**Kick-off: tracked firefighting robot with water cannon**

Industrial and municipal fire brigades need to put a large jet on fires in tank farms, tunnels and warehouses without sending crews inside. We will build a radio-controlled tracked robot with an electrically aimed water and foam monitor and a twin camera head, daylight and thermal. It carries no water. A fire engine feeds it through two 65 mm hoses. We plan 120 a year.

**Water**
- 40 L/s at 0.8 MPa. The waterway is proof-tested at 1.2 MPa.
- Aim 80° to either side, and from 10° below level to 80° up, at 20°/s sideways and 8°/s in elevation.
- On level ground, the moment holding the robot down must be at least 1.4 times the jet's tipping moment.

**Driving**
- At least 1 m/s, and 2.2 kN of pull for the charged hoses.
- At least 90 mm clear under the belly on flat ground.
- It must pass a 900 mm doorway and ride in a bay 2,100 mm long and 1,350 mm high.
- Mass 330 kg.

**Seeing and sensing**
- All-round camera view from at least 1 m above ground.
- Gas readings sent back to the operator.

**Power and environment**
- 48 V, 3.5 kW rated, and 2.5 h of mixed duty, mostly standing and spraying.
- IP65, with radiant heat, falling water and debris.

**Fixed interfaces**
- Hose couplings on G2½ threads.
- Monitor foot to DN65 PN16, with four holes on a 145 mm circle.
- Nozzle thread 2.5 inch NH.

We have our own machine shop, sheet-metal and welding shop, paint line and electronics bench. Regular suppliers cover castings, forgings, extrusions, mouldings, gears, springs, heat treatment and surface treatment, and the usual catalogue houses supply drives and electrics.

The designer's answer:

**What the jet and the hoses ask**

At 0.8 MPa water leaves at √(2 × 800,000 / 1,000) = 40 m/s. 40 kg/s at that speed pushes back with 1.6 kN. This recoil and the 2.2 kN of hose drag size most of the robot.

**Keeping the robot on the ground**

1. **The hull sits between the tracks.** It is 410 mm wide below, 470 mm at the deck, and the deck is at 530 mm. The tilt axis is then 656 mm up. With the estimated 373 kg centred 429 mm ahead of the sprocket, weight gives 1,570 N m against 983 N m from a jet at +3°, a margin of 1.6. A hull of the same depth on top of the 354 mm tracks would raise the axis by 234 mm and leave 1.2.

2. **The controller limits the aim.** Up to 0.8 MPa the jet stays at +3° or above, and at +10° beyond 60° of pan. Up to 0.6 MPa it may dip to -10° within 10° of straight ahead; at -15° a surge to 0.8 MPa would leave a margin of only 1.18. A heavier robot could dip further, but mass is already over target.

3. **The monitor stands near the middle and the camera head on a tower behind it.** In front, the head would stand in the jet.

**Getting torque to a low sprocket**

4. **Each side has a 1.5 kW motor, a 25:1 right-angle reducer and a duplex chain.** A reducer on the sprocket axis, 113 mm up, would hang to 61 mm with its 104 mm case. A straight motor and reducer across the hull would be 306 mm long, and the two would collide. The motors therefore lie lengthwise.
   - Motor: 4.8 N m × 25 × 0.92 = 110 N m, 220 N m peak. The reducer is rated 120 N m and the coupling 160 N m, 320 N m peak.
   - The chain runs from 18 teeth to 21, so the sprocket turns at 103 rpm. Its ten teeth at 60 mm pitch give 1.03 m/s. The effective radius is 95.5 mm, so both tracks pull 2 × 110 × 21 / 18 / 0.0955 = 2.7 kN rated and 5.4 kN peak. Equal chain wheels would pull 2.3 kN, too little with the rolling resistance.
   - The chain carries 110 / 0.0366 = 3.0 kN. Eccentric housings tension it.

5. **Each side has three sprung arms and a front rocker.** Rigid wheels would put a kerb's blow straight into the hull, as the sprocket, which also touches the ground, still does. Each arm gives 39 mm of travel, with 300 N rising to 1,320 N at the wheel. Lead wheel and idler share the rocker, so one gives back the belt that the other takes up.

6. **Wheels, arms and side plates are 6061; hull and track beams are S235.** Aluminium wheels and arms save mass. The hull stays steel because heat and welding both soften 6061. That choice costs mass.

**A waterway through a welded hull**

7. **The supply pipe floats.** It slides 2.5 mm each way in bored sockets on two O-rings an end. A flanged pipe would force the hull's welding error into its joints.

8. **The bends are sand-cast A356 with a 64 mm bore.** Water runs at 12.4 m/s, so cored curves beat drilled corners. The 8 mm wall sees 1.2 × 32 / 8 = 4.8 MPa at proof pressure, and 440 / 29.7 = 15 MPa where the recoil bends it. A356 yields at about 80 MPa even as cast, so casting sets the wall, not strength. Both goosenecks are one casting, so four patterns serve five castings a robot.

9. **The nozzle is a ring gap.** It is 5.4 mm wide and 1,030 mm² in area, which passes 41 L/s without losses. A 500 N actuator slides the pattern sleeve 20 mm.

**Aiming against 1.6 kN**

10. **The barrel's line crosses both axes.** The outlet elbow brings it back to the centre. Left 68 mm to one side, it would twist the pan axis with 109 N m, more than its drive's 75 N m.

11. **One swivel design serves pan and tilt.** Each has a 60:1 worm drive with a lead angle of 5°, which locks itself at rest, so it has no brake. A spur drive would need one; so will this if it creeps under the jet's shaking, which has still to be tested.
    - Pan: 2.8 × 60 × 0.45 ≈ 75 N m. An arm of 50 kg centred 250 mm out on a 15° slope asks 32 N m.
    - Tilt: 3.8 × 60 × 0.45 ≈ 100 N m, which holds 25 kg at 400 mm.
    - Bearings: an estimated 440 N m over races 33 mm apart puts 13 kN on each, against 25 kN rated.
    - Covers shut the worms' ends, as hand knobs there would bypass the aim limits. Under each cover a 6 mm socket takes a key if a drive fails. The key bypasses the limits too, so the water must be off first.

12. **The camera head turns on two 12 N m worm gear motors.** The tilt motor holds both housings, about 14 kg, up to 87 mm out of balance. The head is 304, for water and heat.

**Power and leads**

13. **A 48 V, 60 Ah battery stands low in the front.** Its 2.88 kWh allow a mean of 1.15 kW for 2.5 h. It gives 200 A for 30 s against a peak of 171 A. The stop button drops the contactor and sets the track brakes.

14. **Moving leads have set paths.** The monitor's trunk runs under and up inside a guard ring, clear of the tilt arm, then hangs in a loop for the pan travel. The head's camera leads pass through the hollow pan and tilt shafts. Each camera has its own Ethernet lead; RS-485 carries commands and readings.

**How the pieces are made at 120 a year**

- Hull, bands, beams and tower: laser-cut, folded where needed, welded and painted. No press tools pay at this volume. Bends replace corner welds.
- Wheels, housings, shafts and swivels: turned, with related seats cut in one chucking where the shape allows.
- Arms, rockers and worm cases: milled from plate or block.
- Elbows, goosenecks and manifold: sand-cast round cores, with draft and machined joint faces.
- Camera head: turned 304, tube and folded sheet, with welded housings.
- Bought: motors, reducers, tracks, chains, struts, bearings, seals, battery, radio, cameras, gas detector and hose couplings.

**Order of assembly**

1. Weld and paint the hull.
2. Build each track frame on the bench, with its chain on and tensioned.
3. Fit gear motors and drive sleeves, then bolt on the frames.
4. Fit and tension the tracks, then fit the chain covers.
5. Fit battery, electrics tray and harness.
6. Lower the deck with its elbow onto gasket and spacers.
7. Push the supply pipe in from the rear and bolt the manifold over it.
8. Build the swivels, shim the worms and cover their ends, then fit monitor and nozzle.
9. Add tower and camera head.
10. Set the aim limits; test stop circuit, seals and flow.

For service, fuses and plugs lie behind small covers and the battery charges in place. Changing it means drawing the supply pipe and hoisting the deck.

**Check against the brief**

- Flow of 40 L/s: missed with 0.8 MPa at the inlets. 41 L/s needs that at the nozzle, so the hoses must bring more. A flow test must set a wider ring gap.
- Proof at 1.2 MPa: to be tested.
- Aim: +90° is met, and 90° each way is met with the jet at +10° or higher. 10° below level is met only to 0.6 MPa and within 10° of straight ahead; missed at full pressure. The sprockets must move rearward until a full jet at -10° keeps 1.4 with the robot as weighed, not 1,570 / 1,248 = 1.26. That is about 60 mm: (1,570 + 3.5 × 60) / (1,248 + 0.28 × 60) = 1.41. The track's length in whole pitches, the chain's length and the side plates' strength have still to be worked out for it. At 80° of pan, tracks would outgrow the doorway: may the side limits stay?
- Aim speed: met, 24 and 9°/s.
- Tipping margin of 1.4: met by estimate in steady flow, 1.6 at the worst aim. Missed in a surge from 0.6 to 0.8 MPa with the jet at -10°, which leaves 1.26 until the sprockets are moved.
- Speed of 1 m/s: to be tested on a nearly empty battery. The 1.03 m/s leave only 3% in hand.
- Pull of 2.2 kN: met by estimate, to be tested. Of the 2.7 kN at rated torque the tracks' rolling resistance takes about 0.05 × 3.7 = 0.2 kN, which leaves 2.7 - 0.2 - 2.2 = 0.3 kN for other losses. It needs ground friction of 0.6.
- Belly: met, 112 mm under the bilge valve. With the rockers on their stops, the floor's front edge keeps about 96 mm.
- Doorway: met, 836 mm over the cover screws.
- Bay: met, 1,821 × 1,215 mm with barrel and cameras level.
- Mass of 330 kg: missed, about 373 kg estimated. May it stay? At 330 kg the tipping margin of 1.4 with the sprockets moved would fall to 1.24.
- Cameras: met, axis at 1,116 mm and 365° of pan.
- Gas readings: met by the detector in the tower.
- Power of 3.5 kW: met, the battery gives 120 A × 48 V = 5.8 kW.
- 2.5 h: to be tested. At full rated power the battery lasts about 50 minutes.
- IP65, heat and falling water: to be tested. The two spray heads on the tower's back point rearward, away from it, and must be turned to wet the tower and cameras.
- Falling debris: not shown. What mass, from what height, must the monitor and camera head withstand? Their strength has then to be worked out.
- Interfaces: met, G2½, DN65 PN16 and 2.5 inch NH.

Risks I don't accept: a full jet at +3° needs ground friction of 0.43, and at -10° 1.58 / (3.66 - 0.28) = 0.47, or the robot slides; a valve must sense this and throttle the jet without water hammer. Its sensor, its place in the waterway and its closing time have still to be worked out. Nor do I accept 220 N m on a reducer rated 120 N m until its short-time rating is confirmed; otherwise the controllers must cut the peak current.

Weak spots I accept: fog needs the foam barrel taken off. The sprocket hangs 220 mm behind the last frame bolt, more once moved, so a tie joins its side plates.

To the buyer: the model that follows doesn't have the moved sprockets, the wider ring gap, the turned spray heads and the throttling valve yet. It can't be released before it has them all.

design.py (build123d, millimetres) builds the pieces and their assembly, and ends with product, the parts list, where each made piece names the folder of its shop programs. Its other words: bodies: what moves as one, the first standing still; joins: how the copies of a body hold; joints: a tree, each at 0 in the pose drawn; stops: copies that meet at the end of a range; loops: pins that close a linkage; couples: gears, screws, belts and cables; springs: their two ends; cables: drawn only; order: each copy with the way it comes from, and how far; show: about six seconds of the product at work; yearly: how many are made in a year; spec: the ratings, loads, sizes and flows of such a product; drives: what moves each axis; tools: tool points with their payload. Part 1 of 5:

FILE: design.py
"""Tracked firefighting robot: skid-steered carrier, electric foam monitor, twin camera head. x runs rearward."""

from collections import defaultdict
from contextlib import contextmanager
from functools import cache
from math import acos, asin, atan2, cos, degrees, dist, hypot, pi, radians, sin, sqrt, tan

from build123d import *


# ---- Standards
PITCH = {3: 0.5, 4: 0.7, 5: 0.8, 6: 1, 8: 1.25, 10: 1.5, 16: 1.5, 20: 1.5}  # M16 and M20: cable entry threads
CLEAR = {3: 3.4, 4: 4.5, 5: 5.5, 6: 6.6, 8: 9, 10: 11}
HEADS = {"Cap": {3: (5.5, 3), 4: (7, 4), 5: (8.5, 5), 6: (10, 6), 8: (13, 8), 10: (16, 10)},  # across, high
         "Button": {3: (5.7, 1.65), 4: (7.6, 2.2), 5: (9.5, 2.75), 6: (10.5, 3.3), 8: (14, 4.4), 10: (17.5, 5.5)},
         "Hex": {6: (10, 4), 8: (13, 5.3), 10: (16, 6.4), 16: (24, 10)}}
PANEL_HOLE, WIDE_PANEL_HOLE = 16.3, 20.3  # for M16 and M20 stems with lock nuts
LOCK_NUT_T = {16: 5, 20: 6}
SINK = 2.24  # ISO 10642 head, in thread diameters
BEARINGS = {"7001": (12, 28, 8, 17.1), "6004": (20, 42, 12, 27), "7004": (20, 42, 12, 27), "6005": (25, 47, 12, 32), "6006": (30, 55, 13, 39),
            "6804": (20, 32, 7, 23.8), "3816": (80, 100, 15, 87)}  # bore, outside, width, over the inner ring

# ---- Hull
FLOOR_Z, LEDGE_Z, DECK_Z = 120, 428, 530
HULL_Y, SIDE_T, HULL_T, BEND_R = 205, 5, 4, 5
HULL_LINE = [(-430, LEDGE_Z), (-430, 290), (-360, FLOOR_Z), (445, FLOOR_Z), (490, 320), (460, LEDGE_Z)]
INNER_Y = HULL_Y - SIDE_T
NOSE_X, TAIL_X, BAND_Y = -440, 465, 235
BAND_LEG = 60
LID_T, GASKET_T, FRAME_T, FRAME_W = 6, 2, 8, 26
LID_Z = DECK_Z - LID_T
DECK_FOAM_T, DECK_GAP, DECK_SPACER_D = 8, 5.5, 14  # the lid is clamped on spacers on its frame, so no weld sets the gasket's squeeze of 2.5
FRAME_TOP, BAND_TOP = LID_Z - DECK_GAP, LID_Z - 2  # the lid stays clear of the band's edge
LID_SCREWS = [(NOSE_X + 17 + k * (TAIL_X - NOSE_X - 34) / 5, s * (BAND_Y - 17)) for k in range(6) for s in (-1, 1)] + [(x, s * 73) for x in (NOSE_X + 17, TAIL_X - 17) for s in (-1, 1)]
DECK_BEAM_Y = 125
LIFTING_POINTS = [(x, s * (DECK_BEAM_Y + 20)) for x in (-240, 240) for s in (-1, 1)]  # M10 for eye bolts, shut by flush set screws
HATCH_X, HATCH = -368, (76, 384)
HATCH_SCREWS = [(s * 29, y) for s in (-1, 1) for y in range(-182, 183, 91)]
FUSE, FUSE_Z, SHELF = (84, 30, 34), 490, (86, 90)  # the main fuse lies right under the hatch
SERVICE, SERVICE_AT, TOWER_SERVICE_Z = (100, 230), (283, 368), 752  # covers in the hull's right side and the tower's back
SERVICE_SCREWS = [(s * 41.5, y) for s in (-1, 1) for y in (-60, 0, 60)] + [(0, s * 106.5) for s in (-1, 1)]  # a track pitch apart, so that a driver passes between the guide horns
COVER_LAP, FOAM_T = 18, 3
RIBS_X, RIB = (-160, 241), (30, 6)  # beside the track frames' bolts
LAMP_Y, LAMP_Z, EYE_Z, VISOR_Z = 150, 477, 470, 497
BATTERY_X, BATTERY, POLE = -190, (280, 300, 220), (-100, 110)
BULKHEAD_OFF, BULKHEAD_TOP = 143, 350
CLAMP_Y, CLAMP_X = 60, 167
BULKHEAD_LINE, CRADLE_LINE = [(38, BULKHEAD_TOP), (0, BULKHEAD_TOP), (0, FLOOR_Z + HULL_T)], [(-156, 30), (-156, 0), (156, 0), (156, 30)]
TRAY_X, TRAY_Z, TRAY = 225, 300, (400, 368, 5)
RAIL_X, RAIL_L = 190, 270  # short of the drive sleeves, which pass on their way in
TRAY_SCREWS = [(RAIL_X - TRAY_X + a * (RAIL_L / 2 - 15), b * 177) for a in (-1, 1) for b in (-1, 1)]
UNITS = {"Motor controller": ((180, 96, 48), [(-85, -112, 0), (-85, 112, 0)]), "Converter": ((110, 64, 36), [(115, -125, 0)]),  # size; places on the tray and their turn
         "Contactor": ((84, 54, 66), [(-25, 0, 0)]), "Precharge resistor": ((70, 24, 18), [(115, -55, 0)]), "Inclinometer": ((60, 24, 20), [(44, -46, 0)]),
         "Branch fuse": ((64, 20, 24), [(17, 138, 90), (41, 138, 90)]), "Ethernet coupler": ((60, 20, 24), [(130, 171, 0)])}  # these three just behind the service cover
BOARD, MAIN_BOARD_AT = (130, 90), (118, 110)
MAIN_PLUGS = {"supply": (-47, 33), "monitor": (-21, 33), "tower": (13, 33), "left lamp": (36, 33), "right lamp": (47, 33), "left brake": (-50, -36), "right brake": (-40, -36), "contactor": (-30, -36),
              "precharge": (-20, -36), "left controller": (-6, -36), "right controller": (10, -36), "inclinometer": (26, -36), "heat sensor": (42, -36), "leak sensor": (54, -22)}
DRIVER_PLUGS = {"trunk": (-38, 33), "bus 1": (-8, 33), "bus 2": (8, 33), "bus 3": (24, 33), "bus 4": (40, 33), "motor 1": (-38, -34), "motor 2": (-2, -34), "motor 3": (34, -34),
                "stop": (56, 10), "reset": (56, -6)}
TRAY_WINDOW = (100, 0)
BOARD_HOLES = [(a * (BOARD[0] / 2 - 5), b * (BOARD[1] / 2 - 5)) for a in (-1, 1) for b in (-1, 1)]
TOW_BOLT, TOW_BAR_T = 30, 10
BILGE_X, LIMBER_Y, LEAK_X, LEAK_SENSOR = 400, 178, 8, (60, 24, 18)  # water that gets into the hull is reported and runs out
REAR_FITTINGS = {"Charging socket": -150, "Isolator": 150}
ANTENNA_X, ANTENNA_Z = 436, 486

# ---- Running gear; w is measured outward from the middle of a track
TRACK_Y, TRACK_W, BELT_T, LUG_H, TRACK_PITCHES = 315, 130, 12, 9, 41
RUN_Z = BELT_T + LUG_H
HORN_W, HORN_H = (17, 29), 18
ROAD_D, LEAD_D, IDLER_D, ROLLER_D, SPROCKET_D = 90, 120, 130, 66, 184
HUB_T, HUB_R, WHEEL_IN, WHEEL_OUT, WHEEL_SLOTS = 32, 27, 30, 62, 10
BEAM_IN, BEAM_OUT, PLATE_OUT = 45, 50, 58
BEAM_TOP, BEAM_TOP_T = 264, 6
ARM_Z, ARM_REACH, ARM_SWING = 135, 74, 26
ARM_DROP = ARM_Z - RUN_Z - ROAD_D / 2
ARMS = [(-51, -1), (-5, 1), (188, 1)]  # the pivot's x; leading -1, trailing 1
STOP_R, STOP_ANGLE, PIN_D, PIN_HOLE = 36, -20, 15.95, 16.2
STOP_AT = (STOP_R * cos(radians(STOP_ANGLE)), STOP_R * sin(radians(STOP_ANGLE)))
EYE_D, EYE_T, EYE_RISE, EYE_PIN = 20, 12, 19, (10, 30)  # DIN 444 eye bolts M10, on which the spring seats rock
ARM_EYE, EYE_LEAN = (75, 0), 14  # over the wheel, so that the spring's lever stays long; the bolt leans to the middle of its seat's swing
ROOF_EYE = (72, BEAM_TOP - BEAM_TOP_T - EYE_RISE - ARM_Z)  # from the arm's pivot
SEAT_BACK, SEAT_T, SEAT_TOP, SEAT_SLOT, SEAT_ROD, ROD_L, GUIDE_L = 10, 3, 15, 12.5, 12, 59, 55  # from a seat's pin
SPRING_D, SPRING_WIRE, SPRING_COILS, SPRING_FREE = 48, 7, 7, 124  # at the wheel: 300 N, rising to 1,320 N over 39 of travel, at 600 MPa
EYE_SPAN = dist(ARM_EYE, ROOF_EYE)
SPRING_L = EYE_SPAN + 2 * (SEAT_BACK - SEAT_T)
ROLLERS_X, ROLLER_Z, ROLLER_SCREW = (-115, 120, 372), 300, 24
ROCKER_STOP, ROCKER_SWING = (-204, 202), 10  # the pin under the cap ends the rocker's swing both ways
ROCKER = (-180, 175)  # about this pivot the idler gives back what the lead wheel takes: the loop keeps its 2,460 within 0.4
LEAD = (-297, RUN_Z + LEAD_D / 2)
IDLER_REACH, IDLER_ANGLE = 184, 174  # from the stop pin
IDLER = (ROCKER_STOP[0] + IDLER_REACH * cos(radians(IDLER_ANGLE)), ROCKER_STOP[1] + IDLER_REACH * sin(radians(IDLER_ANGLE)))
SLIDER_W, SLIDER_TRAVEL, SLIDER_TAIL, JACK_WALL, GUIDE_RAIL = 2 * HUB_R, 12, 114, 139, 7  # travel each way; lengths from the idler's axis
SLIDER_BOLTS, JACK_SLOT = [(88, s * 16) for s in (-1, 1)], (44, 86)  # side by side between idler wheel and side plate, where a socket reaches them
STRUT_FRONT, STRUT_REAR = (-296, 258), (-168, 284)
STRUT_L, STRUT_SPARE = dist(STRUT_FRONT, STRUT_REAR), 2  # the stroke that it has left at either stop
SHOULDER_L, FORK_GAP, STRUT_LUG_T = 30, 16, 6  # both of the strut's eyes lie in forks
MOUNTS = [(-184, 246), (-20, 188), (197, 244), (306, 178)]
CHAIN_PITCH, CHAIN_TEETH, CHAIN_LINKS, CHAIN_ANGLE, CHAIN_ROWS = 12.7, (18, 21), 48, -34.7, (71, 84.92)  # teeth on the drive shaft and on the sprocket's; 08B-2: 30 MPa in its joints at the rated torque
CHAIN_R = [CHAIN_PITCH / 2 / sin(pi / n) for n in CHAIN_TEETH]
CHAIN_SPAN = (CHAIN_LINKS - sum(CHAIN_TEETH) / 2) / 2 * CHAIN_PITCH - 0.12  # the runs' slope takes the 0.12
SPROCKET, SPROCKET_TEETH, DISC_T = (526, RUN_Z + SPROCKET_D / 2), 10, 12
DRIVE = (SPROCKET[0] - CHAIN_SPAN * cos(radians(CHAIN_ANGLE)), SPROCKET[1] - CHAIN_SPAN * sin(radians(CHAIN_ANGLE)))
DRUM_BOLT_R, DRUM_SINK, HOUSING_BOLT_R, SLEEVE_BOLT_R = 58, 9, 39, 50
SEAT_IN, SEAT_OUT, SHAFT_OUT, SHAFT_IN = 41, 54, 92, -115  # bearing seats and shaft ends
SHAFT_FLOAT = 0.3  # between the drive shaft's collar and its inner bearing, so that the tied plates don't pinch the pair
WHEEL_KEY, WHEEL_KEY_AT = 36, 72.5  # two to each chain wheel: up to 68 MPa on their flanks at the rated torque
HOUSING_D, HOUSING_PILOT, HOUSING_SEAT, HOUSING_LIP, HOUSING_FLANGE = 92, 64, 54.98, 48, BEAM_OUT - SEAT_IN
ECCENTRIC, ECCENTRIC_STEP, ECCENTRIC_BLANK = 2, 30, 42  # half a turn of the sprocket's housings takes up 2% of chain wear
ECCENTRIC_D, ECCENTRIC_BOLT_R, ECCENTRIC_SCREWS = 124, 54, (-90, -30, 30, 90)  # outside the chain, where a key reaches them
ECCENTRIC_AT = (SPROCKET[0] + ECCENTRIC * cos(radians(CHAIN_ANGLE)), SPROCKET[1] + ECCENTRIC * sin(radians(CHAIN_ANGLE)))
SLEEVE_BORE, SLEEVE_OUTSIDE, SLEEVE_PILOT = 68, 80, PLATE_OUT + HOUSING_FLANGE
COUPLING_D, COUPLING_HUB, COUPLING_GAP, COUPLING_AT, COUPLING_KEY = 65, 35, 20, 4, 32  # jaw coupling, size 28
COVER_R, COVER_EDGE, COVER_IN, COVER_T = 56, PLATE_OUT + 4, 98, 2
COVER_SCREWS = [(CHAIN_SPAN - a, s * 19) for a in (54, 104) for s in (-1, 1)]
TIE, TIE_AT, TIE_SCREWS = (25, 80), 62, (-25, 0, 25)  # flat bar, so far from the drive shaft toward the sprocket; its screws lie between the chain's runs
REDUCER_Y, MOTOR_Y, MOTOR_X, REDUCER_RATIO = 141, 91, 249, 25
TRACK_WHEELS = [(*SPROCKET, SPROCKET_D / 2), (ROLLERS_X[2], ROLLER_Z, ROLLER_D / 2), (ROLLERS_X[0], ROLLER_Z, ROLLER_D / 2), (*IDLER, IDLER_D / 2), (*LEAD, LEAD_D / 2)]

# ---- Waterway; every joint is a spigot with an O-ring in a bored socket
BORE, PIPE_D, SPIGOT_D, SPIGOT_L, GROOVE_D = 64, 80, 76, 10, 71.2
FLANGE_D, CAST_FLANGE_D, FLANGE_T, FLANGE_BOLT_R = 150, 149, 14, 66
SEAT_CUTTER, SEAT_CUTTER_R = 63, 88.5  # the disc that faces the screw heads' seats behind a cast flange
FOOT_D, FOOT_T, FOOT_BOLT_R = 185, 18, 72.5  # DN65 PN16
SUPPLY_Z, SUPPLY_D, SUPPLY_BORE, SUPPLY_HOLE = 472, 72, 62, 78  # the supply pipe floats between two sockets, and goes in through the rear band
SUPPLY_SOCKET, SUPPLY_FLOAT, SUPPLY_LAND, SUPPLY_SEALS = 26, 2.5, 17, (5, 12)  # each end slides 2.5 each way and rocks 1 degree on its short land
DECK_ELBOW_R, DECK_ELBOW_L, DECK_ELBOW_SCREWS = 42, 125, [(0, -FOOT_BOLT_R), (0, FOOT_BOLT_R)]
MANIFOLD_L, INLET_Y, INLET_Z, INLET_BOLT_R, INLET_L = 95, 90, 516, 50, 90
MANIFOLD_R = 58
MANIFOLD_SCREWS = [(s * y, z) for s in (-1, 1) for y, z in ((58, -8), (122, 26))]  # from the supply pipe
MANIFOLD_PLATE, MANIFOLD_BOLTS = (352, 76, 10), [(s * y, z) for s in (-1, 1) for y, z in ((94, -26), (163, 22))]  # bolted on from outside, after the lid and the pipe
MANIFOLD_X = TAIL_X + MANIFOLD_PLATE[2]
FIN_SCREWS, FIN_Y = (501, 551), 8
GUARD_LINE = [(-22, 145), (-22, 0), (FIN_Y + 18, 0)]
PAN_X, SWIVEL_Z, RING_Z, RING_R, RING_D, WAIST_D = -42, 724, 605, 91, 18, 112
SUPPLY_L = MANIFOLD_X - PAN_X - DECK_ELBOW_L + 2 * (SUPPLY_SOCKET - SUPPLY_FLOAT)
SWIVEL_L, COVER_S, SPLIT_S, COVER_TOP, WORM_S, FLAT_TOP, FLAT_Y = 84, 11, 22, 29.5, 38, 72, 54  # along the swivel, from its spindle's flange
SPINDLE_FLANGE, LOW_RACE, HIGH_RACE, CLIP_S, SEAL_S = 10, 14, 47, 62, 74  # the jet bends the pan swivel with 440 N m: 13 kN a bearing, against 25 rated
COVER_BOLTS = [(68.5 * cos(radians(a)), 68.5 * sin(radians(a))) for a in (10, 60, 120, 190, 215, 325)]
MODULE, WHEEL_TEETH, WORM_D = 2, 60, 23
WHEEL_R, WHEEL_W, WHEEL_BACKLASH = 62.5, 16, 0.16
WORM_Y = (MODULE * WHEEL_TEETH + WORM_D) / 2
WORM_SHIM = 0.5  # DIN 988, picked from 0.2 to 1.1 at assembly so that the worm's bearings keep 0 to 0.05 of end play
CASE_X, CASE_Y, CASE_SCREW = 56, 100, (36, 63)
PANEL, PANEL_SCREWS = (88, 30), [(-22, 0), (22, 0)]  # the sunk field in the worm case's face
WORM_COVER, WORM_COVER_SCREWS = (46, 30), [(-18, 0), (18, 0)]  # shuts the worm's end, so that nobody turns it past the aim limits
MOTOR_SCREWS = [(23, -21), (23, 21), (-10, 28)]  # outward and up from the worm
GEARHEAD_D, AIM_MOTOR_D, ENCODER = 42, 52, (42, 26)
TILT_GEARHEAD_L, TILT_MOTOR_L = 48, 85
PAN_GEARHEAD_L, BEVEL_BOX, PAN_MOTOR_L = 34, 46, 115  # the pan motor lies across, behind the worm case, out of the raised nozzle's way
BOX_SCREWS, BOX_SCREW_Y = (-18, 18), 91
OUTLET_Y, OUTLET_L, OUTLET_R, OUTLET_FLANGE_D, OUTLET_BOLT_R = 68, 96, 52, 116, 50
OUTLET_STEP = 45  # between the flange's threads, and along the adapter's slots, which turn the nozzle's actuator to the left wherever its thread tightens
ADAPTER_WASHER_T = 1.6  # ISO 7089 washers bridge the adapter's slots under the screw heads
TILT_X, ELEVATION, TILT_RANGE, PAN_RANGE = -247, 56, (-15, 90), 90
# The controller's lowest elevation, up to each pressure in bar and each pan angle: the nozzle clears the deck, and the robot's weight outdoes the jet's recoil 1.5 times or more.
# At the rated 8 bar the jet stays above level, with 1.6 in hand. It dips only while the transmitter reads under 6 bar, where a surge to 8 still can't tip the robot; slope and pressure above 8 bar raise the limits.
AIM_LIMITS = {8: {60: 3, PAN_RANGE: 10}, 6: {10: -10, 60: 0, PAN_RANGE: 10}}
TILT_LEAN = 35  # the tilt worm slopes down to the rear, under the goosenecks' flanges, which leaves room for a key at its end
TILT_CLOCK = 180 + ELEVATION + 45 - TILT_LEAN  # of the tilt spindle in its housing
LIMIT_R, LIMIT_MIDDLE, LIMIT_PIN, LIMIT_TOP = 59, 60, 8, 16  # pins in the spindle's flange end both axes, in an arc groove of the cover
LIMIT_PINS = {"pan": [LIMIT_MIDDLE], "tilt": [(LIMIT_MIDDLE + s * PAN_RANGE - TILT_CLOCK + ELEVATION - end) % 360 for s, end in zip((-1, 1), TILT_RANGE)]}
WHEEL_KEYS, CLIP_LUG_R = 4, 46.85  # 48 MPa in the spindle's keyseats at the peak torque; DIN 471
NECK_STRAIGHT, NECK_R, PAD_SCREW = 20, 55, 15
NECK_Z, NECK_Y = SWIVEL_Z + SWIVEL_L, OUTLET_Y + SWIVEL_L
TILT_Z = NECK_Z - NECK_Y  # so that the two goosenecks are one casting
NECK_CORNER = 0
for _ in range(30):  # where the gooseneck's two straights would meet, above its flange
    NECK_RUN = hypot(PAN_X - TILT_X, NECK_Y + NECK_CORNER)
    NECK_BEND = 90 + degrees(atan2(NECK_Y + NECK_CORNER, NECK_RUN))
    NECK_CORNER = NECK_STRAIGHT + NECK_R * tan(radians(NECK_BEND / 2))
NECK_AZIMUTH = degrees(atan2(NECK_Y + NECK_CORNER, TILT_X - PAN_X))
NECK_END = (NECK_RUN / 2, 0, NECK_CORNER - (NECK_Y + NECK_CORNER) / 2)
PAD_Z = NECK_STRAIGHT + NECK_R + PIPE_D / 2 + 9  # leaves 7 of metal under the handle's screws
HANDLE = (-58, 104, 46, 16)  # front, rear, height, thickness
BOX, BOX_X, BOX_Y, BOX_WALL, BOX_LID_T, BOX_FOOT_T = (260, 132, 62), 20, 76, 6, 6, 15
BOX_CORNERS = [(a * (BOX[0] / 2 - 8), b * (BOX[1] / 2 - 8)) for a in (-1, 1) for b in (-1, 1)]
BOX_GLANDS = (-35, -12, 12, 35)
DECK_GLANDS = {"monitor": (-178, -20), "tower": (415, 140), "sensor": (150, -188)}
TRUNK_LOW_Z, TRUNK_WAY = 592, [(70, 225, 586), (88, 260, 660)]  # radius, angle and height about the pan axis: under the guard ring and up inside it

# ---- Nozzle and foam barrel, along the barrel from the tilt axis
NH_D, NH_PITCH, NH_FROM, NH_TO = 77.9, 25.4 / 7.5, 114, 136  # 2.5 inch NH
NOZZLE_D, NOZZLE_END, VANES_L, SLIDE_FROM = 118, 330, 36, 208
NOSE_D, NOSE_FROM, NOSE_SEAL, BAFFLE_D = 84, 246, 314, 72
GUIDE_AT, GUIDE_W, GUIDE_T, GUIDE_GAP = (235, 320), 6.3, 1.5, 0.3  # PTFE strips, 85 apart at the least: the sleeve would need a friction of 0.56 to cock
LOCK_AT, LOCK_ANGLE = 122, 300
SLEEVE_FROM, SLEEVE_STEP, SLEEVE_TO, SLEEVE_D, PATTERN_STROKE = 232, 316, 356, 135, 20
SLEEVE_LAND, SLEEVE_GROOVE, COLLAR_PLAY = 132, 128, 0.5  # the collar goes loosely over the front land, then onto both at once
RAM_ANGLE, RAM_R, RAM_PIN, ACTUATOR_SCREWS = 66, 76, 246, (122, 192)
COLLAR_FROM, KNOB_AT, KNOB_ANGLE = 272, 290, 135
CONE_FROM, CONE_KNEE, CONE_NECK, CONE_TO, CONE_SCREW, BARREL_SCREW = 320, 386, 504, 560, 329, 540
THROAT_L, THROAT_SCREW, THROAT_ANGLES = 22, 376, range(30, 360, 60)
AIR_SLOT = (72, 20, 350)
BARREL_FROM, MUZZLE = 520, 850

# ---- Tower and camera head
TOWER_X, TOWER_L, TOWER_Y, TOWER_T, TOWER_FLOOR, TOWER_TOP = 372, 184, 160, 3, 675, 835
TOWER_FOOT, TOWER_FOOT_SCREWS = 30, [(x, TOWER_Y + 18) for x in (-58, 0, 58)]
TOWER_H = TOWER_TOP - LID_T
TOWER_POST, TOWER_POST_X = (22, 4), 84
TOWER_SIDE_LINE = [(-TOWER_Y - TOWER_FOOT, DECK_Z), (TOWER_T - TOWER_Y, DECK_Z), (TOWER_T - TOWER_Y, TOWER_H)]
TOWER_WRAP_LINE = [(-TOWER_L / 2, TOWER_H), (-TOWER_L / 2, TOWER_FLOOR), (TOWER_L / 2, TOWER_FLOOR), (TOWER_L / 2, TOWER_H)]
TOWER_LID_SCREWS = [(a * 79, b * 147) for a in (-1, 1) for b in (-1, 1)]
RADIO, RADIO_SCREWS = (138, 230, 76), [(a * 55, b * 100) for a in (-1, 1) for b in (-1, 1)]
TOWER_BOARD_Y, DETECTOR_Y, DETECTOR = 42, -50, (120, 70, 44)
STOP_BUTTON, SOUNDER, SPRAY = (10, 128), (-115, 743), (135, 734)
TOWER_GLAND_X, SWITCH_Y, SWITCH = {"trunk": 43, "radio supply": 14, "radio data": -15, "driving camera": -44}, -126, (96, 40, 28)
TOWER_GLANDS = [(x, DECK_GLANDS["tower"][1]) for x in TOWER_GLAND_X.values()]
DECK_GLANDS["driving camera"] = (TOWER_X + TOWER_GLAND_X["driving camera"], DECK_GLANDS["tower"][1])
GAS_HEAD, RESET_BUTTON = (27, 808), (-57, 716)
COLUMN_D, COLUMN_WALL, COLUMN_BORE, BASE_TOP, COLUMN_Z, COLUMN_TOP, CAP_T = 133, 9, 117, 912, 924, 1203, 12
COLUMN_BOLT_R, BASE_BOLT_R, BASE_ROOF = (COLUMN_D + COLUMN_BORE) / 4, 72, 851
CAMERA_Z, CAMERA_Y, CAMERA_D, CAMERA_WALL, CAMERA_BORE, RING_L = 1116, 140, 130, 3, 114, 14
CAMERA_FRONT, CAMERA_REAR, BEZEL_T = -94, 148, 12
CAMERA_BOLT_R = (CAMERA_D + CAMERA_BORE) / 4
SHIELD_SCREWS, SHIELD_ANGLE, SHIELD_T = (CAMERA_FRONT + RING_L / 2, CAMERA_REAR - RING_L / 2), 68, 2
SHIELD_PEAK, SHIELD_RAKE = 60, 50
CUP_IN, CUP_SEAT, BOSS_IN, DOG_Y, TILT_SHAFT_Y = 50, 62, 73, 91, 100
SERVO, SERVO_HOLES, POST_L = (60, 60, 30), [(-22, 22), (22, -22)], 50
PAN_POST_L, PILOT_L = 28, 7
SLED_Z, SLED_SCREWS, MODULE_SCREWS = -32, (-16, 16), (140, 190)
SLED_LINE = [(SLED_Z + 30, 0), (SLED_Z, 0), (SLED_Z, -205)]

UP, DOWN, FRONT, REAR, LEFT, RIGHT = (0, 0, 1), (0, 0, -1), (-1, 0, 0), (1, 0, 0), (0, -1, 0), (0, 1, 0)
ON, UNDER = (Align.CENTER, Align.CENTER, Align.MIN), (Align.CENTER, Align.CENTER, Align.MAX)
CUT = Mode.SUBTRACT


# ---- Sketches and features that many pieces share
def at(point, z=UP, x=None):
    """A place with its own z, and x, along the given directions."""
    z = Vector(z).normalized()
    return Location(Plane(point, x_dir=x or (RIGHT if abs(z.X) > 0.99 else Vector(REAR) - z * z.X), z_dir=z))


def polar(r, angle):
    return r * cos(radians(angle)), r * sin(radians(angle))


def swung(point, pivot, angle):
    x, y = polar(dist(point, pivot), degrees(atan2(point[1] - pivot[1], point[0] - pivot[0])) + angle)
    return pivot[0] + x, pivot[1] + y


def circle_of(r, count, start=0):
    return [polar(r, start + 360 * k / count) for k in range(count)]


def radial(r, angle, z):
    """A place on a cylinder about z, looking outward."""
    return at((*polar(r, angle), z), (*polar(1, angle), 0), UP)


def outline(*corners, r=0):
    """A closed outline through corners (x, y) or (x, y, radius)."""
    points, runs = [Vector(*c[:2]) for c in corners], []
    for k, corner in enumerate(corners):
        p, radius = points[k], corner[2] if len(corner) > 2 else r
        a, b = (points[k - 1] - p).normalized(), (points[(k + 1) % len(points)] - p).normalized()
        half = acos(a.dot(b)) / 2
        runs.append([p + a * radius / tan(half), p + (a + b).normalized() * (radius / sin(half) - radius), p + b * radius / tan(half)] if radius else [p])
    with BuildSketch() as sketch:
        with BuildLine():
            for before, run in zip(runs[-1:] + runs, runs):
                Line(before[-1], run[0])
                if len(run) == 3:
                    ThreePointArc(*run)
        make_face()
    return sketch.sketch


def section(*corners):
    """Half a turned piece, through corners (diameter, z) or (diameter, z, chamfer)."""
    points, edge = [Vector(c[0] / 2, c[1]) for c in corners], []
    for k, corner in enumerate(corners):
        near = (points[k - 1], points[(k + 1) % len(points)])
        edge += [points[k] + (q - points[k]).normalized() * corner[2] for q in near] if len(corner) > 2 else [points[k]]
    return Plane.XZ * outline(*[(p.X, p.Y) for p in edge])


def folded(points, thickness, radius):
    """The edge of a bent sheet: one face runs through the points, and the metal lies to its left."""
    points = [Vector(*p) for p in points]
    left = [Vector(a.Y - b.Y, b.X - a.X).normalized() for a, b in zip(points, points[1:])]
    near, far = [], []
    for k, p in enumerate(points):
        a, b = left[max(k - 1, 0)], left[min(k, len(left) - 1)]
        q, turn = p + (a + b) * thickness / (1 + a.dot(b)), a.cross(b).Z
        near.append((p.X, p.Y, (radius + thickness * (turn > 0)) * bool(turn)))
        far.append((q.X, q.Y, (radius + thickness * (turn < 0)) * bool(turn)))
    return outline(*near, *far[::-1])


def tangents(circles):
    """For circles (x, y, r) in anticlockwise order: the direction in which a taut band leaves each, seen from its centre."""
    return [degrees(atan2(b[1] - a[1], b[0] - a[0]) - acos((a[2] - b[2]) / dist(a[:2], b[:2]))) for a, b in zip(circles, circles[1:] + circles[:1])]


def band(circles, more=0):
    """The outline of a taut band round circles (x, y, r)."""
    leave = tangents(circles)
    with BuildSketch() as sketch:
        with BuildLine():
            for k, (x, y, r) in enumerate(circles):
                last = circles[k - 1]
                arc = CenterArc((x, y), r + more, leave[k - 1], (leave[k] - leave[k - 1]) % 360)
                Line(Vector(*last[:2]) + Vector(*polar(last[2] + more, leave[k - 1])), arc @ 0)
        make_face()
    return sketch.sketch


def along_band(circles, count, start, shift=0):
    """Even steps round that band from an angle on the first circle, each with its y pointing outward."""
    leave, spans = tangents(circles), []
    for k, (a, b) in enumerate(zip(circles, circles[1:] + circles[:1])):
        spans += [(a, leave[k - 1], radians((leave[k] - leave[k - 1]) % 360) * a[2], True), (a, leave[k], sqrt(dist(a[:2], b[:2]) ** 2 - (a[2] - b[2]) ** 2), False)]
    places, whole = [], sum(span[2] for span in spans)
    for k in range(count):
        s = (radians((start - leave[-1]) % 360) * circles[0][2] + (k + shift) / count * whole) % whole
        for (x, y, r), angle, length, curved in spans:
            if s < length:
                places.append(Pos(x, y) * Rot(0, 0, angle - 90 + degrees(s / r) * curved) * Pos(0 if curved else -s, r))
                break
            s -= length
    return places


def spots(points, z=0):
    return [Pos(x, y, z) for x, y in points]


def holes(places, d, depth):
    with Locations(*places):
        Cylinder(d / 2, depth, align=UNDER, mode=CUT)


def tapped(places, size, depth):
    """Blind threads, drilled three pitches deeper."""
    holes(places, size, depth)
    holes(places, size - PITCH[size], depth + 3 * PITCH[size])


def sunk(places, size, depth):
    """Holes for countersunk screws."""
    holes(places, CLEAR[size], depth)
    with Locations(*places):
        Cone(size / 2, SINK * size / 2, (SINK - 1) * size / 2, align=UNDER, mode=CUT)


def keyseat(place, width, length, depth):
    with BuildSketch(Plane(place)) as seat:
        SlotOverall(length, width)
    extrude(seat.sketch, -depth, mode=CUT)


def keyway(bore, width, depth, count=1):
    """DIN 6885 keyways right through a hub, the first on +x."""
    with PolarLocations(bore / 4 + depth / 2, count):
        Box(bore / 2 + depth, width, 400, mode=CUT)


def arc_slot(r, middle, span, width):
    """A slot round the origin, so many degrees between the centres of its ends."""
    with BuildSketch() as slot:
        SlotArc(Edge.make_circle(r, start_angle=-span / 2, end_angle=span / 2), width)
    return Rot(0, 0, middle) * slot.sketch


def spigot(z, way):
    """Corners of a waterway spigot with its O-ring groove, from the root at z to the bore."""
    d = SPIGOT_D - 0.1
    return [(d, z), (d, z + 3 * way), (GROOVE_D, z + 3 * way), (GROOVE_D, z + 7 * way), (d, z + 7 * way), (d, z + SPIGOT_L * way, 1), (BORE, z + SPIGOT_L * way)]


def pilot(bore, z, way):
    """Corners of a cap's pilot with its O-ring groove, from the root at z to the tip."""
    d, groove = bore - 0.1, bore - 4.8
    return [(d, z), (d, z + way), (groove, z + way), (groove, z + 5 * way), (d, z + 5 * way), (d, z + PILOT_L * way, 0.5)]


def socket(place, d=SPIGOT_D, depth=SPIGOT_L + 1):
    """The bored socket for such a spigot, with its lead-in."""
    holes([place], d, depth)
    with Locations(place):
        Cone(d / 2, d / 2 + 1, 1, align=UNDER, mode=CUT)


def wheel_seat(x, y):
    """The seat of two bearings 20 x 42, between a lip and a DIN 472 circlip."""
    holes([Pos(x, y, HUB_T / 2)], 36, HUB_T)
    holes([Pos(x, y, HUB_T / 2)], 42, HUB_T / 2 + 12)
    holes([Pos(x, y, 13.85)], 44.5, 1.85)
    with Locations((x, y, HUB_T / 2)):
        Cone(21, 21.5, 0.5, align=UNDER, mode=CUT)


def cover_opening(size):
    with BuildSketch() as opening:
        RectangleRounded(size[0] - 2 * COVER_LAP, size[1] - 2 * COVER_LAP, 8)
    return opening.sketch


def unit_holes(size):
    return [(-size[0] / 2 + 6, 0), (size[0] / 2 - 6, 0)]


def tray_places(piece):
    return [Pos(x, y) * Rot(0, 0, turn) for x, y, turn in UNITS[piece][1]]


def shifted(points, x, y):
    return [(a + x, b + y) for a, b in points]


def on_rear_wall(y, low):
    """A place in the middle of the hull's upper or lower rear wall."""
    (x0, z0), (x1, z1) = HULL_LINE[4 - low:6 - low]
    return at(((x0 + x1) / 2, y, (z0 + z1) / 2), (z1 - z0, 0, x0 - x1), RIGHT)


# ---- Hull: welded from laser-cut and folded steel
def deck_outline(inset):
    return outline((NOSE_X + inset, inset - BAND_Y), (TAIL_X - inset, inset - BAND_Y), (TAIL_X - inset, BAND_Y - inset), (NOSE_X + inset, BAND_Y - inset), r=max(BEND_R + HULL_T - inset, BEND_R))


LEAK_PLACE = Pos(LEAK_X, 0, FLOOR_Z + HULL_T) * Rot(0, 0, 90)


@cache
def make_hull_pan():
    with BuildPart() as pan:
        extrude(Plane.XZ * folded(HULL_LINE, HULL_T, BEND_R), INNER_Y, both=True)
        holes([on_rear_wall(y, False) for y in REAR_FITTINGS.values()], WIDE_PANEL_HOLE, HULL_T)
        holes([on_rear_wall(y, True) for y in (-TOW_BOLT, TOW_BOLT)], CLEAR[10], HULL_T)  # tow eye
        holes([Pos(BILGE_X, 0, FLOOR_Z + HULL_T)], PANEL_HOLE, HULL_T)
        holes([LEAK_PLACE * p for p in spots(unit_holes(LEAK_SENSOR))], 4, HULL_T)
    return pan.part


@cache
def make_hull_side():
    with BuildPart() as side:
        extrude(outline((*HULL_LINE[0], 0), *HULL_LINE[1:-1], (*HULL_LINE[-1], 0), r=BEND_R + HULL_T), SIDE_T, dir=UP)
        holes(spots(MOUNTS, SIDE_T), CLEAR[10], SIDE_T)
        holes([Pos(*DRIVE, SIDE_T)], SLEEVE_OUTSIDE + 0.5, SIDE_T)
        holes(spots(shifted(circle_of(SLEEVE_BOLT_R, 4, 45), *DRIVE), SIDE_T), CLEAR[8], SIDE_T)
    return side.part


SERVICE_PLACE = Pos(*SERVICE_AT) * Rot(0, 0, 90)  # on the flat of the hull's side


@cache
def make_service_side():  # the right side, opened for plugs, fuses and main board
    with BuildPart() as side:
        add(make_hull_side())
        extrude(SERVICE_PLACE * cover_opening(SERVICE), SIDE_T, dir=UP, mode=CUT)
        holes([SERVICE_PLACE * p for p in spots(SERVICE_SCREWS, SIDE_T)], 3, SIDE_T)
    return side.part


@cache
def make_hull_rib():
    with BuildPart() as rib:
        Box(RIB[0], TRAY_Z - 6 - FLOOR_Z - HULL_T, RIB[1], align=(Align.MIN, Align.MIN, Align.CENTER))
    return rib.part


@cache
def make_tow_bar():  # leads the hoses' drag into the hull's sides
    with BuildPart() as bar:
        Box(2 * INNER_Y, 60, TOW_BAR_T, align=UNDER)
        holes(spots([(-TOW_BOLT, 0), (TOW_BOLT, 0)]), 10, TOW_BAR_T)
    return bar.part


@cache
def make_ledge():
    with BuildPart() as ledge:
        with BuildSketch():
            add(deck_outline(HULL_T))
            add(outline((-412, -188), (440, -188), (440, 188), (-412, 188), r=8), mode=CUT)
        extrude(amount=HULL_T)
    return ledge.part


def band_line(end_x):
    """An end of the upper band, with its two corners."""
    way = 1 if end_x > 0 else -1
    return [(end_x - way * BAND_LEG, -way * BAND_Y), (end_x, -way * BAND_Y), (end_x, way * BAND_Y), (end_x - way * BAND_LEG, way * BAND_Y)]


@cache
def make_front_band():
    with BuildPart() as front:
        extrude(Plane.XY.offset(LEDGE_Z) * folded(band_line(NOSE_X), HULL_T, BEND_R), BAND_TOP - LEDGE_Z, dir=UP)
        holes([at((NOSE_X, y, z), FRONT) for y, z in ((-LAMP_Y, LAMP_Z), (0, EYE_Z), (LAMP_Y, LAMP_Z))], WIDE_PANEL_HOLE, HULL_T)
    return front.part


@cache
def make_rear_band():
    with BuildPart() as rear:
        extrude(Plane.XY.offset(LEDGE_Z) * folded(band_line(TAIL_X), HULL_T, BEND_R), BAND_TOP - LEDGE_Z, dir=UP)
        holes([at((TAIL_X, 0, SUPPLY_Z), REAR)], SUPPLY_HOLE, HULL_T)
        holes([at((TAIL_X, y, SUPPLY_Z + z), REAR) for y, z in MANIFOLD_BOLTS], CLEAR[8], HULL_T)
        holes([at((ANTENNA_X, s * BAND_Y, ANTENNA_Z), (0, s, 0)) for s in (-1, 1)], PANEL_HOLE, HULL_T)
    return rear.part


@cache
def make_side_band():
    with BuildPart() as side:
        Box(TAIL_X - NOSE_X - 2 * BAND_LEG, BAND_TOP - LEDGE_Z, HULL_T, align=(Align.MIN, Align.MIN, Align.MIN))
    return side.part


@cache
def make_visor():
    with BuildPart() as visor:
        extrude(outline((0, -50), (0, 50), (-20, 42, 5), (-20, -42, 5)), HULL_T, dir=UP)
    return visor.part


FUSE_PLACE = Pos(HATCH_X, 0, FUSE_Z) * Rot(0, 0, 90)


@cache
def make_fuse_shelf():
    root, (length, width) = NOSE_X + HULL_T, SHELF
    with BuildPart() as shelf:
        extrude(Plane.XY.offset(FUSE_Z) * outline((root, -width / 2), (root + length, -width / 2, 5), (root + length, width / 2, 5), (root, width / 2)), HULL_T, dir=DOWN)
        holes([FUSE_PLACE * p for p in spots(unit_holes(FUSE))], 4, HULL_T)
    return shelf.part


@cache
def make_deck_frame():
    with BuildPart() as frame:
        with BuildSketch():
            add(deck_outline(HULL_T))
            add(deck_outline(HULL_T + FRAME_W), mode=CUT)
        extrude(amount=FRAME_T)
        holes(spots(LID_SCREWS, FRAME_T), 8, FRAME_T)
    return frame.part


@cache
def make_deck_gasket():  # foam, squeezed by nearly a third; its holes take the spacers
    with BuildPart() as gasket:
        with BuildSketch():
            add(deck_outline(HULL_T + 0.5))
            add(deck_outline(HULL_T + FRAME_W), mode=CUT)
        extrude(amount=DECK_FOAM_T)
        holes(spots(LID_SCREWS, DECK_FOAM_T), DECK_SPACER_D, DECK_FOAM_T)
    return gasket.part


@cache
def make_deck_lid():
    with BuildPart() as lid:
        with BuildSketch():
            add(deck_outline(0))
            add(Pos(HATCH_X, 0) * cover_opening(HATCH), mode=CUT)
        extrude(amount=LID_T)
        sunk(spots(LID_SCREWS, LID_T), 8, LID_T)
        holes([Pos(PAN_X, 0, LID_T)], SPIGOT_D + 1, LID_T)
        sunk(spots(shifted(DECK_ELBOW_SCREWS, PAN_X, 0), LID_T), 6, LID_T)  # under the monitor's foot
        holes(spots(shifted(circle_of(FOOT_BOLT_R, 4, 45), PAN_X, 0), LID_T), 18, LID_T)
        holes(spots(shifted(HATCH_SCREWS, HATCH_X, 0), LID_T), 4, LID_T)
        holes(spots([(TOWER_X + x, s * y) for x, y in TOWER_FOOT_SCREWS for s in (-1, 1)], LID_T), 6, LID_T)
        holes(spots(DECK_GLANDS.values(), LID_T), 16, LID_T)
        holes(spots(LIFTING_POINTS, LID_T), 10, LID_T)
    return lid.part


@cache
def make_deck_beam():
    with BuildPart() as beam:
        extrude(outline((-300, 0), (-300, -15), (-200, -50, 20), (280, -50, 20), (380, -15), (380, 0)), LID_T, dir=UP)
    return beam.part


def cover_plate(size, screws, d):
    with BuildPart() as plate:
        with BuildSketch():
            RectangleRounded(*size, 5)
        extrude(amount=COVER_T)
        holes(spots(screws, COVER_T), CLEAR[d], COVER_T)
    return plate.part


def cover_gasket(size, screws, d):
    """Foam, squeezed by a third; its holes take the spacers that the screws clamp on."""
    with BuildPart() as gasket:
        with BuildSketch():
            RectangleRounded(*size, 5)
            add(cover_opening(size), mode=CUT)
        extrude(amount=FOAM_T)
        holes(spots(screws, FOAM_T), 2 * d, FOAM_T)
    return gasket.part


@cache
def make_hatch():
    return cover_plate(HATCH, HATCH_SCREWS, 4)


@cache
def make_hatch_gasket():
    return cover_gasket(HATCH, HATCH_SCREWS, 4)


@cache
def make_service_cover():
    return cover_plate(SERVICE, SERVICE_SCREWS, 3)


@cache
def make_service_gasket():
    return cover_gasket(SERVICE, SERVICE_SCREWS, 3)


@cache
def make_bulkhead():
    with BuildPart() as bulkhead:
        extrude(Plane.XZ * folded(BULKHEAD_LINE, HULL_T, BEND_R), INNER_Y, both=True)
        holes([Pos(CLAMP_X - BULKHEAD_OFF, y, BULKHEAD_TOP) for y in (-CLAMP_Y, CLAMP_Y)], 4, HULL_T)
        holes([at((HULL_T, y, FLOOR_Z + HULL_T), REAR) for y in (-LIMBER_Y, LIMBER_Y)], 24, HULL_T)
    return bulkhead.part


@cache
def make_battery_tray():
    with BuildPart() as tray:
        extrude(Plane.YZ * folded(CRADLE_LINE, 3, 3), BATTERY[0] / 2 - 10, both=True)
    return tray.part


@cache
def make_battery_pad():
    with BuildPart() as pad:
        Box(BATTERY[0] - 30, 140, 4, align=ON)
    return pad.part


@cache
def make_battery_clamp():
    with BuildPart() as clamp:
        with BuildSketch():
            RectangleRounded(2 * CLAMP_X + 24, 2 * CLAMP_Y + 28, 8)
            SlotOverall(240, 60, mode=CUT)
        extrude(amount=HULL_T)
        holes([Pos(a * CLAMP_X, b * CLAMP_Y, HULL_T) for a in (-1, 1) for b in (-1, 1)], CLEAR[4], HULL_T)
    return clamp.part


@cache
def make_tray_rail():
    with BuildPart() as rail:
        Box(RAIL_L, 32, 6, align=UNDER)
        holes([Pos(x + TRAY_X - RAIL_X, y - INNER_Y + 16) for x, y in TRAY_SCREWS if y > 0], 5, 6)
    return rail.part


@cache
def make_equipment_tray():
    t = TRAY[2]
    with BuildPart() as tray:
        with BuildSketch():
            RectangleRounded(*TRAY[:2], 8)
            with Locations(TRAY_WINDOW):
                SlotOverall(110, 56, mode=CUT)
        extrude(amount=t)
        holes(spots(TRAY_SCREWS, t), CLEAR[5], t)
        holes([place * p for piece, (size, _) in UNITS.items() for place in tray_places(piece) for p in spots(unit_holes(size), t)], 4, t)
        holes(spots(shifted(BOARD_HOLES, *MAIN_BOARD_AT), t), 3, t)
    return tray.part


def bare_board():
    with BuildPart() as board:
        Box(*BOARD, 1.6, align=ON)
        holes(spots(BOARD_HOLES, 1.6), 3.2, 1.6)
    return board.part


@cache
def make_main_board():
    return bare_board()


@cache
def make_driver_board():
    return bare_board()


# ---- Track frames and suspension
@cache
def make_side_plate():
    t = PLATE_OUT - BEAM_OUT
    windows = [[(-168, 246), (-137, 248), (-117, 216), (-152, 222)], [(-122, 251), (-80, 207), (-42, 251)], [(-154, 206), (-154, 177), (-64, 180), (-70, 198)],
               [(-41, 220), (-21, 207), (-1, 220), (-21, 236)], [(-3, 251), (26, 207), (58, 251)], [(48, 213), (136, 216), (84, 250)], [(108, 250), (178, 218), (178, 250)],
               [(48, 182), (120, 187), (120, 205), (48, 196)], [(128, 187), (150, 186), (155, 206), (128, 205)], [(159, 185), (185, 185), (185, 206), (163, 206)],
               [(228, 223), (256, 219), (262, 245)], [(228, 209), (262, 187), (256, 212)]]
    lightening = [(-164, 212), (-106, 218), (-46, 189), (6, 189), (-44, 176), (4, 176), (132, 173), (153, 172), (174, 171),
                  (194, 222), (194, 205), (196, 188), (212, 234), (210, 216), (212, 198), (228, 252), (240, 184), (256, 171)]
    lightening += [(x, BEAM_TOP - 12) for x in (-131, -30, -12, 71, 95, 284, 316)]
    with BuildPart() as plate:
        with BuildSketch():
            add(outline((-194, BEAM_TOP, 8), (-262, 188, 36), (-212, 160, 30), (-60, 168, 40), (108, 168, 10), (120, 158, 8), (186, 158, 8), (200, 178, 8), (222, 180, 15),
                        (262, 156, 15), (290, 156, 15), (345, 180), (DRIVE[0], BEAM_TOP)))
            add(band([(*DRIVE, 48), (*ECCENTRIC_AT, 48)]))
            with Locations(ECCENTRIC_AT):
                Circle(ECCENTRIC_D / 2)
            for window in windows:
                add(outline(*window, r=3), mode=CUT)
            for a in ECCENTRIC_SCREWS:
                add(Pos(*ECCENTRIC_AT) * arc_slot(ECCENTRIC_BOLT_R, CHAIN_ANGLE + a, ECCENTRIC_STEP, CLEAR[6]), mode=CUT)
        extrude(amount=t, dir=UP)
        holes([Pos(299, 216, t)], 38, t)
        holes(spots(lightening, t), 6.5, t)
        holes(spots(MOUNTS, t), CLEAR[10], t)
        holes(spots([ROCKER, ROCKER_STOP], t), CLEAR[8], t)
        holes(spots([DRIVE, ECCENTRIC_AT], t), HOUSING_PILOT, t)
        holes(spots(shifted(circle_of(HOUSING_BOLT_R, 4, CHAIN_ANGLE + 45), *DRIVE), t), CLEAR[6], t)
        holes([Pos(*DRIVE, t) * Rot(0, 0, CHAIN_ANGLE) * Pos(*p) for p in COVER_SCREWS], 5, t)
        holes([Pos(*DRIVE, t) * Rot(0, 0, CHAIN_ANGLE) * Pos(TIE_AT, y) for y in TIE_SCREWS], CLEAR[8], t)
    return plate.part


@cache
def make_plate_tie():  # joins the two side plates where they overhang the beam, so that they bear the sprocket's side load as one box
    with BuildPart() as tie:
        Box(*TIE, 2 * BEAM_OUT)
        tapped([at((0, y, s * BEAM_OUT), (0, 0, s)) for y in TIE_SCREWS for s in (-1, 1)], 8, 20)
    return tie.part


@cache
def make_beam_plate():
    t, low, lobe, foot = BEAM_OUT - BEAM_IN, 168, 156, 110
    with BuildPart() as plate:
        extrude(outline((-196, BEAM_TOP, 5), (-232, 205, 20), (-214, lobe, 25), (-168, lobe, 12), (-152, low, 12), (-110, low, 8), (-98, foot, 12), (42, foot, 12), (54, low, 8), (120, low, 8), (180, foot, 15),
                        (236, foot, 12), (244, low, 8), (322, 164, 8), (322, BEAM_TOP, 5)), t, dir=UP)
        holes(spots(MOUNTS, t), CLEAR[10], t)
        holes(spots([ROCKER, ROCKER_STOP], t), PIN_HOLE, t)
        holes(spots([(x, ARM_Z) for x, _ in ARMS], t), CLEAR[8], t)
        holes(spots([(x + way * STOP_AT[0], ARM_Z + STOP_AT[1]) for x, way in ARMS], t), CLEAR[8], t)
    return plate.part


@cache
def make_beam_top():
    with BuildPart() as top:
        half = [(-182, -BEAM_IN), (316, -BEAM_IN), (324, -36), (412, -36, 8)]
        extrude(outline(*half, *[(c[0], -c[1], *c[2:]) for c in half[::-1]]), BEAM_TOP_T, dir=UP)
        sunk([at((x + s * ROLLER_SCREW, 0, 0), DOWN) for x in ROLLERS_X for s in (-1, 1)], 6, BEAM_TOP_T)
        holes([Pos(x + way * ROOF_EYE[0], 0, BEAM_TOP_T) for x, way in ARMS], 10, BEAM_TOP_T)
    return top.part


@cache
def make_strut_lug():
    drop = BEAM_TOP - STRUT_REAR[1]
    with BuildPart() as lug:
        extrude(outline((-12, drop), (12, drop), (12, 12, 11), (-12, 12, 11)), STRUT_LUG_T, dir=UP)
        holes([Pos(0, 0, STRUT_LUG_T)], 10, STRUT_LUG_T)
    return lug.part


@cache
def make_frame_spacer():
    with BuildPart() as spacer:
        Cylinder(10, 2 * BEAM_IN)
        Cylinder(6, 2 * BEAM_IN, mode=CUT)
    return spacer.part


def frame_pin(half):
    with BuildPart() as pin:
        revolve(section((0, -half), (PIN_D, -half, 0.5), (PIN_D, half, 0.5), (0, half)), Axis.Z)
        tapped([at((0, 0, s * half), (0, 0, s)) for s in (-1, 1)], 8, 20)
    return pin.part


@cache
def make_pivot_pin():  # also the arms' stop: 5.4 kN from a kerb bend it to 250 MPa
    return frame_pin(BEAM_IN)

@cache
def make_rocker_pin():  # pivot and stop, borne by both beam plates: 2.6 kN on the idler put 7 kN on the stop and bend it to 340 MPa
    return frame_pin(BEAM_OUT)


@cache
def make_axle():
    with BuildPart() as axle:
        revolve(section((0, -50), (19.95, -50, 0.5), (19.95, -13), (20.01, -12), (20.01, 12), (19.95, 13), (19.95, 50, 0.5), (0, 50)), Axis.Z)
        tapped([at((0, 0, s * 50), (0, 0, s)) for s in (-1, 1)], 8, 25)
    return axle.part


@cache
def make_frame_standoff():
    length = TRACK_Y - PLATE_OUT - HULL_Y
    with BuildPart() as standoff:
        revolve(section((10, 0), (32, 0, 0.5), (32, length, 0.5), (10, length)), Axis.Z)
    return standoff.part


@cache
def make_pivot_bush():
    with BuildPart() as bush:
        revolve(section((16, 0.5, 0.5), (22.04, 0.5, 0.5), (22.04, HUB_T / 2), (26, HUB_T / 2), (26, BEAM_IN - 0.2, 0.5), (16, BEAM_IN - 0.2, 0.5)), Axis.Z)
    return bush.part


@cache
def make_pivot_cap():
    with BuildPart() as cap:
        revolve(section((CLEAR[8], 0), (50, 0), (50, 4, 1.5), (CLEAR[8], 4)), Axis.Z)
    return cap.part


SEAT_BOSS = SPRING_D - 2 * SPRING_WIRE - 1
SEAT_STEM = [(SEAT_ROD - 0.1, SEAT_TOP), (SEAT_ROD - 0.1, ROD_L, 1), (0, ROD_L)]
GUIDE_STEM = [(20, SEAT_TOP), (20, GUIDE_L, 1), (SEAT_ROD, GUIDE_L)]


def seat_blank(stem):
    with BuildPart() as blank:
        revolve(section((stem[-1][0], -SEAT_BACK), (SPRING_D, -SEAT_BACK, 0.5), (SPRING_D, SEAT_T - SEAT_BACK, 0.5), (SEAT_BOSS, SEAT_T - SEAT_BACK), (SEAT_BOSS, SEAT_TOP, 2), *stem), Axis.Z)
    return blank.part


def forked_seat(stem):
    """About its pin, which lies along y, shut in by the spring's last coil."""
    with BuildPart() as seat:
        add(seat_blank(stem))
        with Locations((0, 0, EYE_D / 2 + 1)):
            Box(SPRING_D + 2, SEAT_SLOT, SEAT_BACK + EYE_D, align=UNDER, mode=CUT)
        holes([at((0, SEAT_BOSS / 2, 0), RIGHT)], EYE_PIN[0] - 0.02, SEAT_BOSS)
    return seat.part


@cache
def make_spring_seat():  # its rod slides in the guide, and keeps both ends of the spring square
    return forked_seat(SEAT_STEM)


@cache
def make_spring_guide():
    return forked_seat(GUIDE_STEM)


@cache
def make_spring():
    with BuildPart() as spring:
        Cylinder(SPRING_D / 2, SPRING_L, align=ON)
        holes([Pos(0, 0, SPRING_L)], SPRING_D - 2 * SPRING_WIRE, SPRING_L)
    return spring.part


EYE_PAD = Pos(*ARM_EYE) * Rot(0, 0, -EYE_LEAN) * Pos(0, -EYE_RISE)


@cache
def make_swing_arm():
    hub, boss, edge = (ARM_REACH, -ARM_DROP, HUB_R), 18, 4
    pad = [(*tuple((EYE_PAD * Pos(x, -edge)).position)[:2], edge) for x in (10, -38)]
    with BuildPart() as arm:
        with BuildSketch():
            add(band([(0, 0, boss), hub, (*STOP_AT, 14)]))
            add(band([hub, *pad]))
            fillet(vertices().sort_by_distance((*STOP_AT, 0)).filter_by(lambda v: abs((EYE_PAD.inverse() * Pos(v)).position.Y) < 0.01)[0], 9)
            add(arc_slot(STOP_R, STOP_ANGLE - ARM_SWING / 2, ARM_SWING, PIN_HOLE), mode=CUT)
        extrude(amount=HUB_T / 2, both=True)
        wheel_seat(*hub[:2])
        holes([Pos(0, 0, HUB_T / 2)], 22, HUB_T)
        tapped([EYE_PAD * at((0, 0, 0), RIGHT)], 10, 18)
    return arm.part


def on_rocker(point):
    """From the rocker's pivot, with x rearward along the idler's guide."""
    x, y = swung(point, ROCKER, 180 - IDLER_ANGLE)
    return x - ROCKER[0], y - ROCKER[1]


@cache
def make_rocker():
    lead, eye, stop, (x, y) = (on_rocker(p) for p in (LEAD, STRUT_FRONT, ROCKER_STOP, IDLER))
    half, nose, boss, r = SLIDER_W / 2 + GUIDE_RAIL, x + HUB_R + SLIDER_TRAVEL + 3, 22, 6
    with BuildPart() as rocker:
        with BuildSketch():
            add(band([(0, 0, boss), (*stop, boss), (x + JACK_WALL, y + half - r, r), (nose + r, y + half - r, r), (nose + r, y - half + r, r), (*lead, HUB_R)]))
            add(band([(*eye, 13), (eye[0], y + half - 14, 22)]))
            fillet(vertices().filter_by(lambda v: abs(v.X - eye[0]) < 25 and abs(v.Y - y - half) < 0.01), 9)
            add(outline((-138, -22), (-102, -76), (-48, -22), r=9), mode=CUT)
            with Locations((x + JACK_WALL - 14, y)):  # room for a spanner on the jack screw
                RectangleRounded(28, 36, 9, mode=CUT)
            add(arc_slot(hypot(*stop), degrees(atan2(stop[1], stop[0])) + ROCKER_SWING / 2, ROCKER_SWING, PIN_HOLE), mode=CUT)
        extrude(amount=HUB_T / 2, both=True)
        with BuildSketch():  # the slider's guide
            with Locations((x + JACK_WALL / 2, y)):
                RectangleRounded(JACK_WALL, SLIDER_W, 9)
        extrude(amount=HUB_T / 2, mode=CUT)
        with Locations((eye[0], y + half + 20)):  # the strut's fork
            Box(60, 40, FORK_GAP, mode=CUT)
        wheel_seat(*lead)
        holes([Pos(0, 0, HUB_T / 2)], 22, HUB_T)
        holes(spots(shifted(SLIDER_BOLTS, x, y)), 10, HUB_T / 2)
        holes([Pos(*eye, HUB_T / 2)], 10, HUB_T)
        holes([Pos(*eye, HUB_T / 2)], 17, HUB_T - SHOULDER_L)
    return rocker.part


@cache
def make_right_rocker():
    """The rocker's other hand, so that both tensioners face outward."""
    with BuildPart() as rocker:
        add(make_rocker())
        mirror(about=Plane.YZ, mode=Mode.REPLACE)
    return rocker.part


@cache
def make_idler_slider():
    w = SLIDER_W - 0.2
    with BuildPart() as slider:
        with BuildSketch():
            Circle(w / 2)
            with Locations((-SLIDER_TAIL / 2, 0)):
                Rectangle(SLIDER_TAIL, w)
            with Locations(*[(-x, y) for x, y in SLIDER_BOLTS]):
                SlotCenterToCenter(2 * SLIDER_TRAVEL, CLEAR[10], mode=CUT)
            with Locations((-sum(JACK_SLOT) / 2, 0)):
                SlotCenterToCenter(JACK_SLOT[1] - JACK_SLOT[0], CLEAR[10], mode=CUT)
        extrude(amount=HUB_T / 2, both=True)
        with Locations((-HUB_R - 1 - 60, 0)):
            Box(120, 60, HUB_T, align=UNDER, mode=CUT)
        wheel_seat(0, 0)
        holes([at((-SLIDER_TAIL, 0, HUB_T / 4), FRONT)], 8, SLIDER_TAIL - JACK_SLOT[1])
    return slider.part


@cache
def make_roller_bracket():
    foot = BEAM_TOP - ROLLER_Z
    with BuildPart() as bracket:
        extrude(band([(-31, foot + 3, 3), (31, foot + 3, 3), (0, 0, HUB_R)]), HUB_T / 2, both=True)
        wheel_seat(0, 0)
        tapped([at((s * ROLLER_SCREW, foot, 0), LEFT) for s in (-1, 1)], 6, 16)
        holes([at((ARMS[0][0] - ROOF_EYE[0] - ROLLERS_X[0], foot, 0), LEFT)], 12, 5)  # clears the tip of the front spring's eye bolt
    return bracket.part


def wheel(d, out, slots=0):
    """One of a pair of wheels: its boss clamps the bearings' inner rings, and the guide horns pass behind it."""
    face = [(d, out, 2)] + ([(38, out), (38, WHEEL_OUT, 2)] if out < WHEEL_OUT and slots else [])
    top = WHEEL_OUT if slots else out
    with BuildPart() as disc:
        revolve(section((20, 12, 0.5), (26, 12, 0.5), (26, WHEEL_IN), (d, WHEEL_IN, 2), *face, (0, top), (0, 50.5), (20, 50.5)), Axis.Z)
        sunk([Pos(0, 0, top)], 8, top - 50.5)
        if slots:
            with BuildSketch(Plane.XY.offset(out)):
                with PolarLocations(d * 0.3, slots):
                    SlotOverall(d / 5, 9)
            extrude(amount=WHEEL_IN - out, mode=CUT)
    return disc.part


@cache
def make_road_wheel():
    return wheel(ROAD_D, WHEEL_OUT)


@cache
def make_return_roller():
    return wheel(ROLLER_D, PLATE_OUT - 1)


@cache
def make_idler_wheel():
    return wheel(IDLER_D, WHEEL_OUT - 6, WHEEL_SLOTS)


@cache
def make_lead_wheel():
    return wheel(LEAD_D, WHEEL_OUT - 6, WHEEL_SLOTS)


# ---- Track drive
@cache
def make_sprocket_disc():
    with BuildPart() as disc:
        with BuildSketch():
            Circle(SPROCKET_D / 2)
            with PolarLocations(SPROCKET_D / 2, SPROCKET_TEETH):
                add(outline((-6, -13), (11, -7, 4), (11, 7, 4), (-6, 13)))
            Circle(15, mode=CUT)
        extrude(amount=DISC_T / 2, both=True)
        keyway(30, 8, 3.3)
        holes(spots(circle_of(DRUM_BOLT_R, 6, 30), DISC_T / 2), 8, DISC_T)
    return disc.part
